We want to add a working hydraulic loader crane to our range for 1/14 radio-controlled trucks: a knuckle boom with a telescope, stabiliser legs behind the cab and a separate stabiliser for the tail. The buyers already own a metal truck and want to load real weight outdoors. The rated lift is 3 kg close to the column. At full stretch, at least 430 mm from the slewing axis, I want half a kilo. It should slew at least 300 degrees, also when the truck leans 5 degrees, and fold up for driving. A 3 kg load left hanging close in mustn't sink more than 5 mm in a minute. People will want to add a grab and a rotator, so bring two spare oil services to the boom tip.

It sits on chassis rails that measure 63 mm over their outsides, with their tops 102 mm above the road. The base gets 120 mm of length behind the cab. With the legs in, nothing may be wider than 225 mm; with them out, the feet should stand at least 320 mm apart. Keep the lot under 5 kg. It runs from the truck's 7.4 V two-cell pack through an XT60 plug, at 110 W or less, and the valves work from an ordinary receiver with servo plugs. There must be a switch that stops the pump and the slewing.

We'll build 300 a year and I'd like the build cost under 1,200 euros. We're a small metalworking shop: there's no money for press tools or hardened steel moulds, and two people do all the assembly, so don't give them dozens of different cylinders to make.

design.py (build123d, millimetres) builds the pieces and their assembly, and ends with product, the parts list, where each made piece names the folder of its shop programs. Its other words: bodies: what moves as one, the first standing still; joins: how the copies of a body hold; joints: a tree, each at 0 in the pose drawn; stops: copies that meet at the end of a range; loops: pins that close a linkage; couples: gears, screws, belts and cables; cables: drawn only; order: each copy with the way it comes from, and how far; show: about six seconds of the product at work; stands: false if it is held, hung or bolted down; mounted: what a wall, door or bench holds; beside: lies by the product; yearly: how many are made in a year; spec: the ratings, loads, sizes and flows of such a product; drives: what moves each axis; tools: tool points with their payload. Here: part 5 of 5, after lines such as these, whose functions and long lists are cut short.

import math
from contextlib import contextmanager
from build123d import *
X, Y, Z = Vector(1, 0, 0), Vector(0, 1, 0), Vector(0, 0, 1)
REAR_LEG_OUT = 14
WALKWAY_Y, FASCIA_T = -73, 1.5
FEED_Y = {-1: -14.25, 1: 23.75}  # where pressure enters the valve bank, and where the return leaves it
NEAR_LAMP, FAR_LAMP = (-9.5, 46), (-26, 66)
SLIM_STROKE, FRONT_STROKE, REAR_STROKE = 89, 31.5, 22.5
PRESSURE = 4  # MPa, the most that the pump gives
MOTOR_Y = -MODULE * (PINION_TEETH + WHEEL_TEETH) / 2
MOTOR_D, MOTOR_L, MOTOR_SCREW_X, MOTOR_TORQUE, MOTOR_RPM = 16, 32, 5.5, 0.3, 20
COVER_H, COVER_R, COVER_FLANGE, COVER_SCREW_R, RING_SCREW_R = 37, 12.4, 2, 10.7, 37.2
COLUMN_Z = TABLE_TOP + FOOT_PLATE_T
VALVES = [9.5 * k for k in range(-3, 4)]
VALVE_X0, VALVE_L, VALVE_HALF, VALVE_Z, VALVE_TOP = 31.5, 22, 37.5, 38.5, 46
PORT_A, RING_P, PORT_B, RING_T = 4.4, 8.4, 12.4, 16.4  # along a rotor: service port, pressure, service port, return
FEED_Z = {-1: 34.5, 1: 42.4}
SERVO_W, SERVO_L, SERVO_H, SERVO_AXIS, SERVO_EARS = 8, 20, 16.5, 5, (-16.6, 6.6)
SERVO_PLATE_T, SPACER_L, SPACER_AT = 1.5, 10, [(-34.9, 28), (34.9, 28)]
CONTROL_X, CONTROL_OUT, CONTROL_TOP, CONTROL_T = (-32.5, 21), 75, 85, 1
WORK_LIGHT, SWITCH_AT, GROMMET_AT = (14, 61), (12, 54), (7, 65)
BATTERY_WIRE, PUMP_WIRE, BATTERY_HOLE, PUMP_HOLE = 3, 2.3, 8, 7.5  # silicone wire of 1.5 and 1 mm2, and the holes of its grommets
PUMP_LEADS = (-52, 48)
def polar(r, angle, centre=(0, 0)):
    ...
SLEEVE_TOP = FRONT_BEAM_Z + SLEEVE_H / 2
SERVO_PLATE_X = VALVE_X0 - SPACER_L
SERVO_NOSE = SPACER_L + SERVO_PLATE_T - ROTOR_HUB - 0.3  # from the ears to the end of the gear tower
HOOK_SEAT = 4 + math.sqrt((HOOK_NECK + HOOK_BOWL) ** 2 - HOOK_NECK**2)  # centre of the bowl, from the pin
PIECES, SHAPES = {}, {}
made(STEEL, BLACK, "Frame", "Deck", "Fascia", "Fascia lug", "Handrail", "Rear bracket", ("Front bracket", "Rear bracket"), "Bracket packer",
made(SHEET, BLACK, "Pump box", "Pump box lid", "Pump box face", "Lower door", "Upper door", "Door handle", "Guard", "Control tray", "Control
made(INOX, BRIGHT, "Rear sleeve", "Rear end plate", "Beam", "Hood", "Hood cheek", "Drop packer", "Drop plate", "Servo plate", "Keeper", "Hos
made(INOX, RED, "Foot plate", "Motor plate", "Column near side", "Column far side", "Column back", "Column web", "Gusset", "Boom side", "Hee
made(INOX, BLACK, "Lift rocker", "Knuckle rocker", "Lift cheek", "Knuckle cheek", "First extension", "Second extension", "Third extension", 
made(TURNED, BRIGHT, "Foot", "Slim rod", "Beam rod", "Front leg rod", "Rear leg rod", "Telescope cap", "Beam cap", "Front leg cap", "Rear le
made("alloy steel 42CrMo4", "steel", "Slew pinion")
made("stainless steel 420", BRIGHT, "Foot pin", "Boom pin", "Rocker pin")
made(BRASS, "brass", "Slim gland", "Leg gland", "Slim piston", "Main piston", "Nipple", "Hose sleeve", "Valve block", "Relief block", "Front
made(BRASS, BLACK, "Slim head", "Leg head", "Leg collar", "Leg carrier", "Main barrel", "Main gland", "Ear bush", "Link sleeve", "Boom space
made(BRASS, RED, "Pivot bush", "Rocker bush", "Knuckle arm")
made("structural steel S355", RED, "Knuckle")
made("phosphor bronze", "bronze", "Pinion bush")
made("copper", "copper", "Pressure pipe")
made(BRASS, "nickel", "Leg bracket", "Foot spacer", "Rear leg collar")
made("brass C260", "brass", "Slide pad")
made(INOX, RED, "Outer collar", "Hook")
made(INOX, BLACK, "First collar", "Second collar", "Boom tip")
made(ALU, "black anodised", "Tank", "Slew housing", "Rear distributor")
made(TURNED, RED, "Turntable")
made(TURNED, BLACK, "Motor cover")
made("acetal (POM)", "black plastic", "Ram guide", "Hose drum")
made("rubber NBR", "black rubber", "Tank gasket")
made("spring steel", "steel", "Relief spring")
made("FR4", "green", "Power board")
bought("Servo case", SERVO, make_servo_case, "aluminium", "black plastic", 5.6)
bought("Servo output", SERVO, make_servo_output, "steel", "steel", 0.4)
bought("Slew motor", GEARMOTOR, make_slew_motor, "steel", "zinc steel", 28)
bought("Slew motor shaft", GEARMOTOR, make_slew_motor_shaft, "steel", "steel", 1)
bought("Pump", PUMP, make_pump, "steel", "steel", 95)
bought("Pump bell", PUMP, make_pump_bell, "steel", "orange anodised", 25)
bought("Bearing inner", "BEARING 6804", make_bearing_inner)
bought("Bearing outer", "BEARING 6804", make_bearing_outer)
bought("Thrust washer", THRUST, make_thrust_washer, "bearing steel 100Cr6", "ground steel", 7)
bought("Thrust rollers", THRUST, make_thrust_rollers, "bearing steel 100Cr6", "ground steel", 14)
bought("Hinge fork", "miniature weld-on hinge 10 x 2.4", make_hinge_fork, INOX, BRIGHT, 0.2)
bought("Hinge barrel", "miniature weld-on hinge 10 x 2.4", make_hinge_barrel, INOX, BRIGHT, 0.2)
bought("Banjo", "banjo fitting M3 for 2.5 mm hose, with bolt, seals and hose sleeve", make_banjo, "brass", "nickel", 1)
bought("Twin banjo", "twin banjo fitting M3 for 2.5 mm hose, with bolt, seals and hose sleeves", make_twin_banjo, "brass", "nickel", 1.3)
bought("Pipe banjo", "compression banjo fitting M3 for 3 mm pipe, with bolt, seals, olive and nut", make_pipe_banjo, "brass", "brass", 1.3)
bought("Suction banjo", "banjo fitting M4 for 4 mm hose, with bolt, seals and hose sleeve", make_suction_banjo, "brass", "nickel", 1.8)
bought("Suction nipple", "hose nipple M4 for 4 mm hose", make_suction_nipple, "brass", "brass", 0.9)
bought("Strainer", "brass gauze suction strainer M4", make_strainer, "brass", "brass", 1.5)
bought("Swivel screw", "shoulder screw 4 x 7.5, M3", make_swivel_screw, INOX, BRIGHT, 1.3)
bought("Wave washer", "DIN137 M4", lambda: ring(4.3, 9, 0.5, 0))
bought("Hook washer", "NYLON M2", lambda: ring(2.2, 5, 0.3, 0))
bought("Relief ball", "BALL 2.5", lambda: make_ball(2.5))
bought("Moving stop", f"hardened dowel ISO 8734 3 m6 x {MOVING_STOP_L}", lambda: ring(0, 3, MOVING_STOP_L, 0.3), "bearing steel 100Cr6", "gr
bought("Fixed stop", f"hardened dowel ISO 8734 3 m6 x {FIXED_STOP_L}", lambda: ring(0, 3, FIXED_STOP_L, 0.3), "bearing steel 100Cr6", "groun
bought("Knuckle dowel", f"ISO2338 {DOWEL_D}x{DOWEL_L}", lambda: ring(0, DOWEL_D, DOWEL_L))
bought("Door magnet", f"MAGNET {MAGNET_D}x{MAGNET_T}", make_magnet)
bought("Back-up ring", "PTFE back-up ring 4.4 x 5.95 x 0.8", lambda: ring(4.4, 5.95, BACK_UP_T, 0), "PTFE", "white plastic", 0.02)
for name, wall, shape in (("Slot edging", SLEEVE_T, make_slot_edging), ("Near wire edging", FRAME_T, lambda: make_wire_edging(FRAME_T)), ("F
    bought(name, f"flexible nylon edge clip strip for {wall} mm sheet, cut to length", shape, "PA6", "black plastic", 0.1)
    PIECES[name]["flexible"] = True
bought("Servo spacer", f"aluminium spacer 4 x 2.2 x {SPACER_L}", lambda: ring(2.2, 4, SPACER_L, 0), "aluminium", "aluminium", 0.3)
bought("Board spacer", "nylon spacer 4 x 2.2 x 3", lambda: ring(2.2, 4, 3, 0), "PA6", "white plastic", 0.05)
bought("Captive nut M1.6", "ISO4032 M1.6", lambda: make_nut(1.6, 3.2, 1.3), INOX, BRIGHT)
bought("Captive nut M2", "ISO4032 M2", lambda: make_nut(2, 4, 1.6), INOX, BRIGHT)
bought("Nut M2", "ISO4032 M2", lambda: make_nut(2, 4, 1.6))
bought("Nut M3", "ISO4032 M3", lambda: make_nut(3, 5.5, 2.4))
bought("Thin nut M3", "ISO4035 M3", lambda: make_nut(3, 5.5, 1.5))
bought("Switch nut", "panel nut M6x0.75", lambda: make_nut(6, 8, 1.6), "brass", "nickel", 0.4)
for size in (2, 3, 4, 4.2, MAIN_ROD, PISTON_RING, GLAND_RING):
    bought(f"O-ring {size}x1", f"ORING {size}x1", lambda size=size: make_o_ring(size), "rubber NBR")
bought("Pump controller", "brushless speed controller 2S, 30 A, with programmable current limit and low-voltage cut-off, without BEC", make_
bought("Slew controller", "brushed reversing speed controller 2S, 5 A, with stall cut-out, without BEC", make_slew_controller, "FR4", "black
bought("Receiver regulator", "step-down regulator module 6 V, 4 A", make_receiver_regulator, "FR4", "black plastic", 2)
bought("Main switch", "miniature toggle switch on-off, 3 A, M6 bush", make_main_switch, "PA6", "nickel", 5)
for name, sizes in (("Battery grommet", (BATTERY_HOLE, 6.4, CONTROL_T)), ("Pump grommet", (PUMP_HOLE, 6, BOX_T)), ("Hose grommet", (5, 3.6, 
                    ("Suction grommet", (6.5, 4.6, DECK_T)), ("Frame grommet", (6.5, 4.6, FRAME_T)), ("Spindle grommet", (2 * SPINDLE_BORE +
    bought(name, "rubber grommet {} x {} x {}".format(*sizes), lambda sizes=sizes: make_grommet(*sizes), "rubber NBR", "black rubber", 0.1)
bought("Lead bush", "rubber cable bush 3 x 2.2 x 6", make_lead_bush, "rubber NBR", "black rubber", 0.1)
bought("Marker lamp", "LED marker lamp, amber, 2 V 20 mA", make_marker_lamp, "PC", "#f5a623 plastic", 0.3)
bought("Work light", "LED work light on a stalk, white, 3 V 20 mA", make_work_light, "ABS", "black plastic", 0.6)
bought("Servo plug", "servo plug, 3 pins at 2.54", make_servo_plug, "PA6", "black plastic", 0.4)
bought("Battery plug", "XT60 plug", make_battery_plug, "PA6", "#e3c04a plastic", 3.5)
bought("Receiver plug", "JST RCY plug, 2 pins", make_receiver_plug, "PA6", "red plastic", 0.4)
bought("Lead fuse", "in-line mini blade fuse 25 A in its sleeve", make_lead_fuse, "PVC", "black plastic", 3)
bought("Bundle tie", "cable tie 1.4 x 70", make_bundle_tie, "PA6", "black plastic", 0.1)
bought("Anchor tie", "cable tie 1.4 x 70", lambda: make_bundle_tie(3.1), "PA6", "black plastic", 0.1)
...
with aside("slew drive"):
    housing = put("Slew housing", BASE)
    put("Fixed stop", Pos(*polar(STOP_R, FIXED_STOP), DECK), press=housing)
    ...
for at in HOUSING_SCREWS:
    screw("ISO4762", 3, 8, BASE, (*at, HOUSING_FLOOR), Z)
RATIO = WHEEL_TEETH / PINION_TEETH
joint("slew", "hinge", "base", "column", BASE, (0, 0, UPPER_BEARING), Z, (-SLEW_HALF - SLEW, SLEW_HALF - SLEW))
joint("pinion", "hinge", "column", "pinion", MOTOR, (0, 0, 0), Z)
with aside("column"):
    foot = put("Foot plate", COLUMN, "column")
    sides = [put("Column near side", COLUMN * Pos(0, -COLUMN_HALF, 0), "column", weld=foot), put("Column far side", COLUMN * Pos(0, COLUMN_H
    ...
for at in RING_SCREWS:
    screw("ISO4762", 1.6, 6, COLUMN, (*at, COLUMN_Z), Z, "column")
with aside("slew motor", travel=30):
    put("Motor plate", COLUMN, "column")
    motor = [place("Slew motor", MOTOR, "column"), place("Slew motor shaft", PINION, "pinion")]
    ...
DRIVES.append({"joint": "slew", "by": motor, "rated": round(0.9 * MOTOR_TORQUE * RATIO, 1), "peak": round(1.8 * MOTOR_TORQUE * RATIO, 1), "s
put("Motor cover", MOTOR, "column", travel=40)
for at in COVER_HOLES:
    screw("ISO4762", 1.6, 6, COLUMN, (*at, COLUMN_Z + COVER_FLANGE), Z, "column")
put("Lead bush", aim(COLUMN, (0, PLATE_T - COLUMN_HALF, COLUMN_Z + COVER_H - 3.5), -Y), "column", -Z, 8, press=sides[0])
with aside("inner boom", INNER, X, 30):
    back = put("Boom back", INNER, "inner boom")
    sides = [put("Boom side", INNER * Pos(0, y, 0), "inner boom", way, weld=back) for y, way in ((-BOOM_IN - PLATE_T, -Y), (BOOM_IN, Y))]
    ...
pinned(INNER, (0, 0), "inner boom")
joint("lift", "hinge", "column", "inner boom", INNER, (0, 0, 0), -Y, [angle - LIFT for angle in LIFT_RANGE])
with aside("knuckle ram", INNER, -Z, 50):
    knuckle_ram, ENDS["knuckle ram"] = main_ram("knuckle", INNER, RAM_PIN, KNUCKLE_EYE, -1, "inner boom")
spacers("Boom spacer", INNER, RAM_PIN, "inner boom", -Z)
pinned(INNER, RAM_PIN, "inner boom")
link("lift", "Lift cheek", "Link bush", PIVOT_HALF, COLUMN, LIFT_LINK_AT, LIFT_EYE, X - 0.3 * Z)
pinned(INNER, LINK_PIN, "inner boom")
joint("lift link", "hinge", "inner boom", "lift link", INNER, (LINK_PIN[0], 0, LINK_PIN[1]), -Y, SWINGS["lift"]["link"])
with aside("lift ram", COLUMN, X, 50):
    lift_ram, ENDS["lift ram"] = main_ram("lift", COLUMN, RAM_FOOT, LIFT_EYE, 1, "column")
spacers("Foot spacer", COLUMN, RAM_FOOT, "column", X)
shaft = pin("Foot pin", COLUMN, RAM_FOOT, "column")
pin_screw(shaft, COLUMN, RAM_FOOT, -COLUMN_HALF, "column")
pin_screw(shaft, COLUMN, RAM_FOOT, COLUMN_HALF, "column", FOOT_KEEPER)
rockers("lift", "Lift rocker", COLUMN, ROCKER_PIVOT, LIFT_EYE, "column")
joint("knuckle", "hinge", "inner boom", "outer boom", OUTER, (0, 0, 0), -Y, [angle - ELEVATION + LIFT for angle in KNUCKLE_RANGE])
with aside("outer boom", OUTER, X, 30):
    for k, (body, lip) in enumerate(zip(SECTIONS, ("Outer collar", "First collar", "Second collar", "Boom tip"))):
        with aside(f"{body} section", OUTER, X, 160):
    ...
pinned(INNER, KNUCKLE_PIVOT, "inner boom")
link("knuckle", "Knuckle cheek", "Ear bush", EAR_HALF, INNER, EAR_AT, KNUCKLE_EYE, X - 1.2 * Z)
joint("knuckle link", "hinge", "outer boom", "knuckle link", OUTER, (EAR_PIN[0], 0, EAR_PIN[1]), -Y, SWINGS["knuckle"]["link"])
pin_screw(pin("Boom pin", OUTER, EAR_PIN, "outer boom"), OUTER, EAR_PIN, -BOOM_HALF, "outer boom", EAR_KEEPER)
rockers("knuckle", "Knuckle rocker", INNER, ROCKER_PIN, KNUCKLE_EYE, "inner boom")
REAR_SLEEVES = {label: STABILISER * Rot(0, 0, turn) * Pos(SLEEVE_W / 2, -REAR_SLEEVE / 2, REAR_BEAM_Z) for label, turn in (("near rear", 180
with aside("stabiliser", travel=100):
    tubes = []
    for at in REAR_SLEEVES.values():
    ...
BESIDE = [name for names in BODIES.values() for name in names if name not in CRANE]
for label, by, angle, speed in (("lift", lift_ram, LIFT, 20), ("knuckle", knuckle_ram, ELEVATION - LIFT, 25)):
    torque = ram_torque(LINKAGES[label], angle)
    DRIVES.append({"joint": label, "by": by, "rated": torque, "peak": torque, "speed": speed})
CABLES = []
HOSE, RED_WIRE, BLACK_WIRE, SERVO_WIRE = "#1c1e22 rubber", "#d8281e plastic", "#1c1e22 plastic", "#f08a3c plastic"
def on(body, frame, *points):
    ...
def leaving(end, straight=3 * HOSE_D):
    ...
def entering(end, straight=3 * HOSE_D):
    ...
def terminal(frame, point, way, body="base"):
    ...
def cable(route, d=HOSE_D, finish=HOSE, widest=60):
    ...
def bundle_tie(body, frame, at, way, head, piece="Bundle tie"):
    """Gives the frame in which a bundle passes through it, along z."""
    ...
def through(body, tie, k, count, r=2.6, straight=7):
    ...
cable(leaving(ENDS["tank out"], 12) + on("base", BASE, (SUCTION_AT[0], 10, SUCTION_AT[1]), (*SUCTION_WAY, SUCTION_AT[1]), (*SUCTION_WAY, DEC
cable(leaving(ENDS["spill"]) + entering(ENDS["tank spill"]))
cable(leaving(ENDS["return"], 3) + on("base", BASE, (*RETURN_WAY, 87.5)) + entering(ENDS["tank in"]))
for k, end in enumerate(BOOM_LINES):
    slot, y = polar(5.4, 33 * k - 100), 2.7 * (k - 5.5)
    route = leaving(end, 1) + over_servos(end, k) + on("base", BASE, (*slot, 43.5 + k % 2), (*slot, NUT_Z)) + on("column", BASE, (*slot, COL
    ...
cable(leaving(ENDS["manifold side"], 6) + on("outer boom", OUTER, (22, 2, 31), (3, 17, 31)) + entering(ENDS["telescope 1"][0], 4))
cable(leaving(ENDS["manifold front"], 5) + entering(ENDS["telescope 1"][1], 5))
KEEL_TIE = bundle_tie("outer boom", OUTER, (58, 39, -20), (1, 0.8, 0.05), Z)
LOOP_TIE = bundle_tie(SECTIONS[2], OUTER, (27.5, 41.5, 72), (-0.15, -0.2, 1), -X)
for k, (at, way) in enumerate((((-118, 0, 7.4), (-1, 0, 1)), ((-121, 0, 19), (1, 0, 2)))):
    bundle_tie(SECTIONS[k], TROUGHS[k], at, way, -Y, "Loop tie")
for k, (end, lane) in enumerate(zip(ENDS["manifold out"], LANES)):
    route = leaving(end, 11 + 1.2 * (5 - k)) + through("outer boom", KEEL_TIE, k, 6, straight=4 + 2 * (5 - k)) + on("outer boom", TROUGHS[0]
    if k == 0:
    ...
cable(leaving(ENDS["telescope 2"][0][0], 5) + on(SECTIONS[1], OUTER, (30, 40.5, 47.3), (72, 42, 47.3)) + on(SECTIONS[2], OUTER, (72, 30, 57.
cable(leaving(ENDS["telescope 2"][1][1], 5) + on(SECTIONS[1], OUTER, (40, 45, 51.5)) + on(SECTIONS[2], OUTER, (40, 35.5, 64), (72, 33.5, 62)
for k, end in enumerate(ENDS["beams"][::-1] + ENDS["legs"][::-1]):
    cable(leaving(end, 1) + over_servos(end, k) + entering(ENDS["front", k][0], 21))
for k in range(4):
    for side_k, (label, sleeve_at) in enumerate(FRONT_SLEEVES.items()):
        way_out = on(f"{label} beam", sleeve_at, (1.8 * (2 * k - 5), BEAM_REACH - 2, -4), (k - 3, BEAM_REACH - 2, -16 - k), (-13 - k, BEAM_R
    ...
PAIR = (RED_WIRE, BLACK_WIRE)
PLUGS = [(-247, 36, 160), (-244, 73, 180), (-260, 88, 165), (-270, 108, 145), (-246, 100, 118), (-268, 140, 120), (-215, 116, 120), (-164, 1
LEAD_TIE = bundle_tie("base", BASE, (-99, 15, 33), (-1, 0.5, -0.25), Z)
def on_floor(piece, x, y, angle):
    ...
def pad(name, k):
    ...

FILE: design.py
for k, plug in enumerate(PLUGS):
    y, z = -20 + 3 * (k % 5), 44.5 + 2.6 * (k // 5)
    if k < 7:
        route = leaving(terminal(BASE, (SERVO_PLATE_X - SERVO_PLATE_T - SERVO_H + SERVO_NOSE, VALVES[k], 42), -X), 3) + on("base", BASE, (-3, 0.7 * VALVES[k] - 4, z + 0.6))
    elif k == 7:
        route = leaving(terminal(PUMP_CONTROLLER, (-19, -4, 3.5), -X), 5) + on("base", BASE, (-28, 49, 55), (-22.5, 49, 51.6), (-22.5, 25, 51.6))
    else:
        route = leaving(terminal(SLEW_CONTROLLER, (-2, -7, 4), -Y), 3) + on("base", BASE, (-21, 46, 49.3), (-21, 25, 49.3))
    x_end, y_end, _ = plug
    fan = [(-140, 30 + 1.5 * k, 27 - 4 * (k == 0)), (0.65 * x_end - 35, 0.55 * y_end + 10, 9 + 14 * (k == 5)), *[(-252, 121, 11)] * (k == 5)] if k < 7 else [(-128, 45 + k, 22), (x_end - 12 + 22 * (k - 7), y_end - 45, 6)]
    route += on("base", BASE, (-24, y, z), (-48, y + 2, z)) + through("base", LEAD_TIE, k, 9, 2.9, 14) + on("base", BASE, *fan)
    cable(route + entering(terminal(on_floor("Servo plug", *plug), (0, 0, 1.3), -X), 12), 2, SERVO_WIRE)

bundle_tie("base", BASE, (*GROMMET_AT, SLEEVE_TOP + CONTROL_T + 2.1), Z, -X, "Anchor tie")  # takes a pull on the battery lead
BATTERY, FUSE, RECEIVER = on_floor("Battery plug", -237, 131, 190), on_floor("Lead fuse", -216, 144, 200), on_floor("Receiver plug", -165, 186, 165)
for k, colour in enumerate(PAIR):
    hand, (x, y) = 1 - 2 * k, GROMMET_AT
    cable(leaving(terminal(BATTERY, (0, 3.6 * hand, 4), -X), 3) + entering(terminal(FUSE, (12, 2.5 * hand, 4), X), 3), BATTERY_WIRE, BLACK_WIRE)
    outside = on("base", BASE, (-150, 95 + 3.4 * k, 12), (-100, 66 + 3.4 * k, 4), (-30, 62 + 3.4 * k, 3), (x + 1.55 * hand, y, 8), (x + 1.55 * hand, y, 46 + 3 * k))
    inside = on("base", BASE, (11.5 + 1.5 * k, 60 - 2 * k, 52 + 10 * k)) + entering(pad("battery", k), 5.5 + 3.5 * k)
    cable(leaving(terminal(FUSE, (-12, 2.5 * hand, 4), -X), 14) + outside + inside, BATTERY_WIRE, BLACK_WIRE)
    cable(leaving(pad("pump", k), 9) + on("base", BASE, (-30, 57, 65 + 9 * k)) + entering(terminal(PUMP_CONTROLLER, (-19, 3 - 9 * k, 3.5), -X), 6), BATTERY_WIRE, colour)
    cable(leaving(pad("slew", k), 5) + on("base", BASE, (-10 - k, 54 + 2 * k, 62), (-1 - k, 56 + 3 * k, 52)) + entering(terminal(SLEW_CONTROLLER, (11, 3 * k - 2, 2.5), X), 5), 1.2, colour)
    cable(leaving(pad("receiver", k), 5) + on("base", BASE, (16.5, 62 + 1.5 * k, 68), (x + 1, y + 2.2 * hand, 53), (x, y + 2.2 * hand, 49), (x, y + 2.2 * hand, 9), (-12, 70 + k, 9), (-40, 76 + k, 10), (-70, 92, 19 - 4 * k), (-100, 115, 22 - 9 * k)) + entering(terminal(RECEIVER, (0, 1.3 * hand, 1.8), -X), 20), 1.2, colour)
    cable(leaving(pad("switch", k), 13 + 2 * k) + entering(terminal(SWITCH, (-4.5 * hand, 0, -CONTROL_T - 14), -Z), 10 + 3 * k), 0.8, colour)
    cable(leaving(pad("far lamp", k), 5) + entering(terminal(BASE, (FAR_LAMP[0] + hand, CONTROL_OUT - 3, FAR_LAMP[1]), -Y), 8), 0.8, colour)
    cable(leaving(pad("work light", k), 4) + on("base", BASE, (11 + k, 63, 70)) + entering(terminal(BASE, (WORK_LIGHT[0] - hand, WORK_LIGHT[1], CONTROL_TOP - 3), -Z), 4), 0.8, colour)
    cable(leaving(pad("near lamp", k), 5) + on("base", BASE, (-8.8 + k, 50, 51), (-8.8 + k, 30, 50), (-12 + k, 0, 48), (-9 + k, -36, 50), (-9 + k, -44, 50)) + entering(terminal(BASE, (NEAR_LAMP[0] - hand, WALKWAY_Y - FASCIA_T + 3, NEAR_LAMP[1]), Y), 10), 0.8, colour)
    route = leaving(terminal(SLEW_CONTROLLER, (2 + 1.5 * k, -7, 4), -Y), 3) + on("base", BASE, (-17 + 1.2 * k, 47, 48.8), (-17 + 1.2 * k, 34, 48.8), (-14 + k, 24, 47), (0.6 * hand, 0, 46))
    route += on("column", COLUMN, (0.6 * hand, 0, COLUMN_Z + 8), (0.55 * hand, -6, COLUMN_Z + COVER_H - 3.5), (0.55 * hand, MOTOR_Y + 6, COLUMN_Z + COVER_H - 3.5), (3 * hand, MOTOR_Y + 1, COLUMN_Z + MOTOR_L + 0.5))
    cable(route, 1, colour, widest=6)
for k in range(3):
    x, (y, z) = -11.5 - 2.4 * k, polar(1.4, 120 * k, PUMP_LEADS)
    route = leaving(terminal(PUMP_CONTROLLER, (19, 0 - 3 * k, 3.5), X), 4) + on("base", BASE, (18, 52, 71 + 3 * k), (2, 51, 66 + 2.5 * k), (x, 56, 56 + k), (x, 47, 51.3), (x, 25, 51.3), (x - 4, 0, 51), (x, -30, 50.5), (x, -43, 50.5), (x + 2, y, z), (14, y, z))
    cable(route + entering(terminal(PUMP_FACE, (-12.8, 2.4 * (k - 1), -17), -X), 14), PUMP_WIRE, BLACK_WIRE, widest=12)


BEAMS, TELESCOPE = [f"{label} beam" for label in (*FRONT_SLEEVES, *REAR_SLEEVES)], [f"telescope {k}" for k in (1, 2, 3)]
REAR_FEET = [f"{label} leg" for label in REAR_SLEEVES]
FLOWS = [{"of": "oil", "bar": 10 * PRESSURE, "in": [VALVE_X0 + VALVE_L - 6, FEED_Y[-1], FEED_Z[-1]], "out": [VALVE_X0 + PORT_A, y, VALVE_TOP - 3.2],
          "open": {f"{channel} valve": 45}, "shut": {f"{channel} valve": 0}, "bore": 1} for channel, y in zip(CHANNELS[2:3], VALVES[2:3])]
LOADS = [{"in": name, "bar": 10 * PRESSURE} for name in ("Main barrel-1", "Slim tube-1", "Valve block-1")] + [{"in": "Tank-1", "bar": 0.1}]  # the tank breathes through its cap
SHOW = [
    {"move": {"beams valve": 45, **dict.fromkeys(BEAMS, SLIM_STROKE), **dict.fromkeys(REAR_FEET, -REAR_LEG_OUT)}, "seconds": 1},
    {"move": {"beams valve": 0, "legs valve": 45, **dict.fromkeys(REAR_FEET, 0)}, "seconds": 0.5},
    {"move": {"legs valve": 0, "lift valve": -45, "knuckle valve": -45, "lift": -30, "knuckle": -25, "slew": -50, "hook": 117}, "seconds": 1.2},
    {"move": {"lift valve": 0, "knuckle valve": 0, "telescope valve": 45, **dict.fromkeys(TELESCOPE, SLIM_STROKE)}, "seconds": 1.1},
    {"move": {"telescope valve": 0, "lift valve": 45, "knuckle valve": 45, "lift": -5, "knuckle": 0, "hook": 67}, "seconds": 1},
    {"move": {"lift valve": 0, "knuckle valve": 0, "slew": 130}, "seconds": 1.5},
    {"move": {"lift valve": -45, "telescope valve": -45, "lift": -40, "hook": 102, **dict.fromkeys(TELESCOPE, 30)}, "seconds": 1},
]


def copies(piece):
    shape = SHAPES[piece]()
    return [at * shape for at in PLACES[piece]]


if __name__ == "__main__":
    assembly = Compound(children=[
        *copies("Frame"),  # Frame
        *copies("Front sleeve"),  # Front sleeve
        *copies("Sleeve end"),  # Sleeve end
        *copies("Rear bracket"),  # Rear bracket
        *copies("Bracket packer"),  # Bracket packer
        *copies("Front bracket"),  # Front bracket
        *copies("Control tray"),  # Control tray
        *copies("Captive nut M1.6"),  # Captive nut M1.6
        *copies("Deck"),  # Deck
        *copies("Handrail"),  # Handrail
        *copies("Fascia lug"),  # Fascia lug
        *copies("Fascia"),  # Fascia
        *copies("Pan screw M1.6x4"),  # Pan screw M1.6x4
        *copies("Near wire edging"),  # Near wire edging
        *copies("Far wire edging"),  # Far wire edging
        *copies("Slot edging"),  # Slot edging
        *copies("Hose grommet"),  # Hose grommet
        *copies("Suction grommet"),  # Suction grommet
        *copies("Frame grommet"),  # Frame grommet
        *copies("Tank"),  # Tank
        *copies("Strainer"),  # Strainer
        *copies("Tank gasket"),  # Tank gasket
        *copies("Tank lid"),  # Tank lid
        *copies("Pan screw M1.6x6"),  # Pan screw M1.6x6
        *copies("Filler cap"),  # Filler cap
        *copies("Breather cap"),  # Breather cap
        *copies("Suction nipple"),  # Suction nipple
        *copies("Banjo"),  # Banjo
        *copies("Nipple"),  # Nipple
        *copies("Hose sleeve"),  # Hose sleeve
        *copies("Port plug"),  # Port plug
        *copies("Guard"),  # Guard
        *copies("Pan screw M1.6x3"),  # Pan screw M1.6x3
        *copies("Ground pad"),  # Ground pad
        *copies("Pan screw M1.6x5"),  # Pan screw M1.6x5
        *copies("Thin head screw M2.5x5"),  # Thin head screw M2.5x5
        *copies("Valve block"),  # Valve block
        *copies("Set screw M4x4"),  # Set screw M4x4
        *copies("Set screw M3x3"),  # Set screw M3x3
        *copies("Valve rotor"),  # Valve rotor
        *copies("O-ring 4.2x1"),  # O-ring 4.2x1
        *copies("Back-up ring"),  # Back-up ring
        *copies("Thin head screw M3x4"),  # Thin head screw M3x4
        *copies("Servo spacer"),  # Servo spacer
        *copies("Servo plate"),  # Servo plate
        *copies("Cap screw M2x16"),  # Cap screw M2x16
        *copies("Servo case"),  # Servo case
        *copies("Servo output"),  # Servo output
        *copies("Cap screw M1.6x3"),  # Cap screw M1.6x3
        *copies("Set screw M2x2"),  # Set screw M2x2
        *copies("Pipe banjo"),  # Pipe banjo
        *copies("Cap screw M3x6"),  # Cap screw M3x6
        *copies("Bezel"),  # Bezel
        *copies("Captive nut M2"),  # Captive nut M2
        *copies("Pan screw M2x6"),  # Pan screw M2x6
        *copies("Front distributor"),  # Front distributor
        *copies("Cap screw M2x12"),  # Cap screw M2x12
        *copies("Pump box"),  # Pump box
        *copies("Pump box lid"),  # Pump box lid
        *copies("Pump"),  # Pump
        *copies("Pump bell"),  # Pump bell
        *copies("Relief block"),  # Relief block
        *copies("Relief ball"),  # Relief ball
        *copies("Relief spring"),  # Relief spring
        *copies("O-ring 2x1"),  # O-ring 2x1
        *copies("Suction banjo"),  # Suction banjo
        *copies("Pan screw M2x4"),  # Pan screw M2x4
        *copies("Pressure pipe"),  # Pressure pipe
        *copies("Pump grommet"),  # Pump grommet
        *copies("Pump box face"),  # Pump box face
        *copies("Lower door"),  # Lower door
        *copies("Hinge fork"),  # Hinge fork
        *copies("Hinge barrel"),  # Hinge barrel
        *copies("Door handle"),  # Door handle
        *copies("Upper door"),  # Upper door
        *copies("Door magnet"),  # Door magnet
        *copies("Battery grommet"),  # Battery grommet
        *copies("Main switch"),  # Main switch
        *copies("Switch nut"),  # Switch nut
        *copies("Board spacer"),  # Board spacer
        *copies("Power board"),  # Power board
        *copies("Receiver regulator"),  # Receiver regulator
        *copies("Pan screw M2x8"),  # Pan screw M2x8
        *copies("Nut M2"),  # Nut M2
        *copies("Pump controller"),  # Pump controller
        *copies("Slew controller"),  # Slew controller
        *copies("Marker lamp"),  # Marker lamp
        *copies("Control cover"),  # Control cover
        *copies("Work light"),  # Work light
        *copies("Beam"),  # Beam
        *copies("Leg carrier"),  # Leg carrier
        *copies("Slim tube"),  # Slim tube
        *copies("Slim head"),  # Slim head
        *copies("Beam rod"),  # Beam rod
        *copies("Slim piston"),  # Slim piston
        *copies("Beam cap"),  # Beam cap
        *copies("O-ring 3x1"),  # O-ring 3x1
        *copies("Ram guide"),  # Ram guide
        *copies("Slim gland"),  # Slim gland
        *copies("Set screw M2x5"),  # Set screw M2x5
        *copies("Countersunk screw M2x6"),  # Countersunk screw M2x6
        *copies("Front leg tube"),  # Front leg tube
        *copies("Leg head"),  # Leg head
        *copies("Front leg rod"),  # Front leg rod
        *copies("Front leg cap"),  # Front leg cap
        *copies("O-ring 4x1"),  # O-ring 4x1
        *copies("Leg collar"),  # Leg collar
        *copies("Leg gland"),  # Leg gland
        *copies("Foot"),  # Foot
        *copies("Hose tie"),  # Hose tie
        *copies("Wave washer"),  # Wave washer
        *copies("Swivel screw"),  # Swivel screw
        *copies("Set screw M3x10"),  # Set screw M3x10
        *copies("Slew housing"),  # Slew housing
        *copies("Fixed stop"),  # Fixed stop
        *copies("Bearing outer"),  # Bearing outer
        *copies("Bearing inner"),  # Bearing inner
        *copies("Bearing spacer"),  # Bearing spacer
        *copies("Slew wheel"),  # Slew wheel
        *copies("Countersunk screw M2x8"),  # Countersunk screw M2x8
        *copies("Thrust washer"),  # Thrust washer
        *copies("Thrust rollers"),  # Thrust rollers
        *copies("Turntable"),  # Turntable
        *copies("Moving stop"),  # Moving stop
        *copies("Spindle nut"),  # Spindle nut
        *copies("Cap screw M3x8"),  # Cap screw M3x8
        *copies("Foot plate"),  # Foot plate
        *copies("Column near side"),  # Column near side
        *copies("Column far side"),  # Column far side
        *copies("Column web"),  # Column web
        *copies("Column back"),  # Column back
        *copies("Gusset"),  # Gusset
        *copies("Pivot bush"),  # Pivot bush
        *copies("Rocker bush"),  # Rocker bush
        *copies("Spindle grommet"),  # Spindle grommet
        *copies("Hose bar"),  # Hose bar
        *copies("Cap screw M1.6x6"),  # Cap screw M1.6x6
        *copies("Motor plate"),  # Motor plate
        *copies("Slew motor"),  # Slew motor
        *copies("Slew motor shaft"),  # Slew motor shaft
        *copies("Countersunk screw M2x5"),  # Countersunk screw M2x5
        *copies("Pinion bush"),  # Pinion bush
        *copies("Slew pinion"),  # Slew pinion
        *copies("Motor cover"),  # Motor cover
        *copies("Lead bush"),  # Lead bush
        *copies("Boom back"),  # Boom back
        *copies("Boom side"),  # Boom side
        *copies("Boom belly"),  # Boom belly
        *copies("Heel doubler"),  # Heel doubler
        *copies("Nose doubler"),  # Nose doubler
        *copies("Boom pin"),  # Boom pin
        *copies("Main barrel"),  # Main barrel
        *copies("Main rod"),  # Main rod
        *copies("Main piston"),  # Main piston
        *copies("O-ring 11.6x1"),  # O-ring 11.6x1
        *copies("Main gland"),  # Main gland
        *copies("O-ring 12x1"),  # O-ring 12x1
        *copies("O-ring 6x1"),  # O-ring 6x1
        *copies("Rod eye"),  # Rod eye
        *copies("Boom spacer"),  # Boom spacer
        *copies("Link bush"),  # Link bush
        *copies("Lift cheek"),  # Lift cheek
        *copies("Link sleeve"),  # Link sleeve
        *copies("Foot spacer"),  # Foot spacer
        *copies("Foot pin"),  # Foot pin
        *copies("Keeper"),  # Keeper
        *copies("Rocker pin"),  # Rocker pin
        *copies("Lift rocker"),  # Lift rocker
        *copies("Outer boom"),  # Outer boom
        *copies("Outer collar"),  # Outer collar
        *copies("Slide pad"),  # Slide pad
        *copies("Knuckle arm"),  # Knuckle arm
        *copies("Knuckle dowel"),  # Knuckle dowel
        *copies("Knuckle"),  # Knuckle
        *copies("Slim rod"),  # Slim rod
        *copies("Telescope cap"),  # Telescope cap
        *copies("Thin nut M3"),  # Thin nut M3
        *copies("Trough"),  # Trough
        *copies("Hoop"),  # Hoop
        *copies("End hoop"),  # End hoop
        *copies("Drum arm"),  # Drum arm
        *copies("Hose drum"),  # Hose drum
        *copies("Cap screw M2x10"),  # Cap screw M2x10
        *copies("Cap screw M1.6x4"),  # Cap screw M1.6x4
        *copies("First extension"),  # First extension
        *copies("First collar"),  # First collar
        *copies("Nut M3"),  # Nut M3
        *copies("Twin banjo"),  # Twin banjo
        *copies("Second extension"),  # Second extension
        *copies("Second collar"),  # Second collar
        *copies("Third extension"),  # Third extension
        *copies("Boom tip"),  # Boom tip
        *copies("Hook washer"),  # Hook washer
        *copies("Hook"),  # Hook
        *copies("Cap screw M2x6"),  # Cap screw M2x6
        *copies("Manifold"),  # Manifold
        *copies("Cap screw M1.6x8"),  # Cap screw M1.6x8
        *copies("Ear bush"),  # Ear bush
        *copies("Knuckle cheek"),  # Knuckle cheek
        *copies("Knuckle rocker"),  # Knuckle rocker
        *copies("Rear sleeve"),  # Rear sleeve
        *copies("Rear end plate"),  # Rear end plate
        *copies("Hood"),  # Hood
        *copies("Hood cheek"),  # Hood cheek
        *copies("Drop packer"),  # Drop packer
        *copies("Drop plate"),  # Drop plate
        *copies("Rear distributor"),  # Rear distributor
        *copies("Leg bracket"),  # Leg bracket
        *copies("Rear leg tube"),  # Rear leg tube
        *copies("Rear leg rod"),  # Rear leg rod
        *copies("Rear leg cap"),  # Rear leg cap
        *copies("Rear leg collar"),  # Rear leg collar
        *copies("Bundle tie"),  # Bundle tie
        *copies("Loop tie"),  # Loop tie
        *copies("Servo plug"),  # Servo plug
        *copies("Anchor tie"),  # Anchor tie
        *copies("Battery plug"),  # Battery plug
        *copies("Lead fuse"),  # Lead fuse
        *copies("Receiver plug"),  # Receiver plug
    ])

product = {
    "name": "Hydraulic knuckle-boom loader crane, 1/14 scale",
    "yearly": 300,
    "pieces": {name: piece for name, piece in PIECES.items() if name in PLACES},
    "bodies": BODIES,
    "joins": JOINS,
    "joints": JOINTS,
    "stops": STOPS,
    "loops": LOOPS,
    "couples": [{"follows": "pinion", "drive": "slew", "ratio": RATIO, "between": ["Slew pinion-1", "Slew wheel-1"]}],
    "drives": DRIVES,
    # Load chart at 4 MPa with 10% in hand, by the hook's distance ahead of the slew axis. With the inner boom level or higher and the knuckle bent 40 or more:
    # 3 kg out to 150, 2.2 kg at 200, 1.7 kg at 250, 1.2 kg at 330. In every pose: 2.6 kg out to 120, 2.1 kg at 150, 1.3 kg at 250, 1 kg at 330, 0.6 kg at 480.
    # The telescope can push a load out past the chart; the operator must not, for there are no port reliefs.
    "tools": [{"on": "Hook-1", "at": spot(HOOK, (HOOK_SEAT, 0, 0)), "payload_kg": 3}],
    "cables": CABLES,
    "order": ORDER,
    "show": SHOW,
    "stands": False,
    "mounted": MOUNTED,
    "beside": BESIDE,  # the stabiliser, 0.5 kg, stands beside the crane as delivered; in use it is bolted to the same chassis
    "spec": {"grams": 4400, "volts": 7.4, "watts": 110, "flows": FLOWS, "loads": LOADS},
}
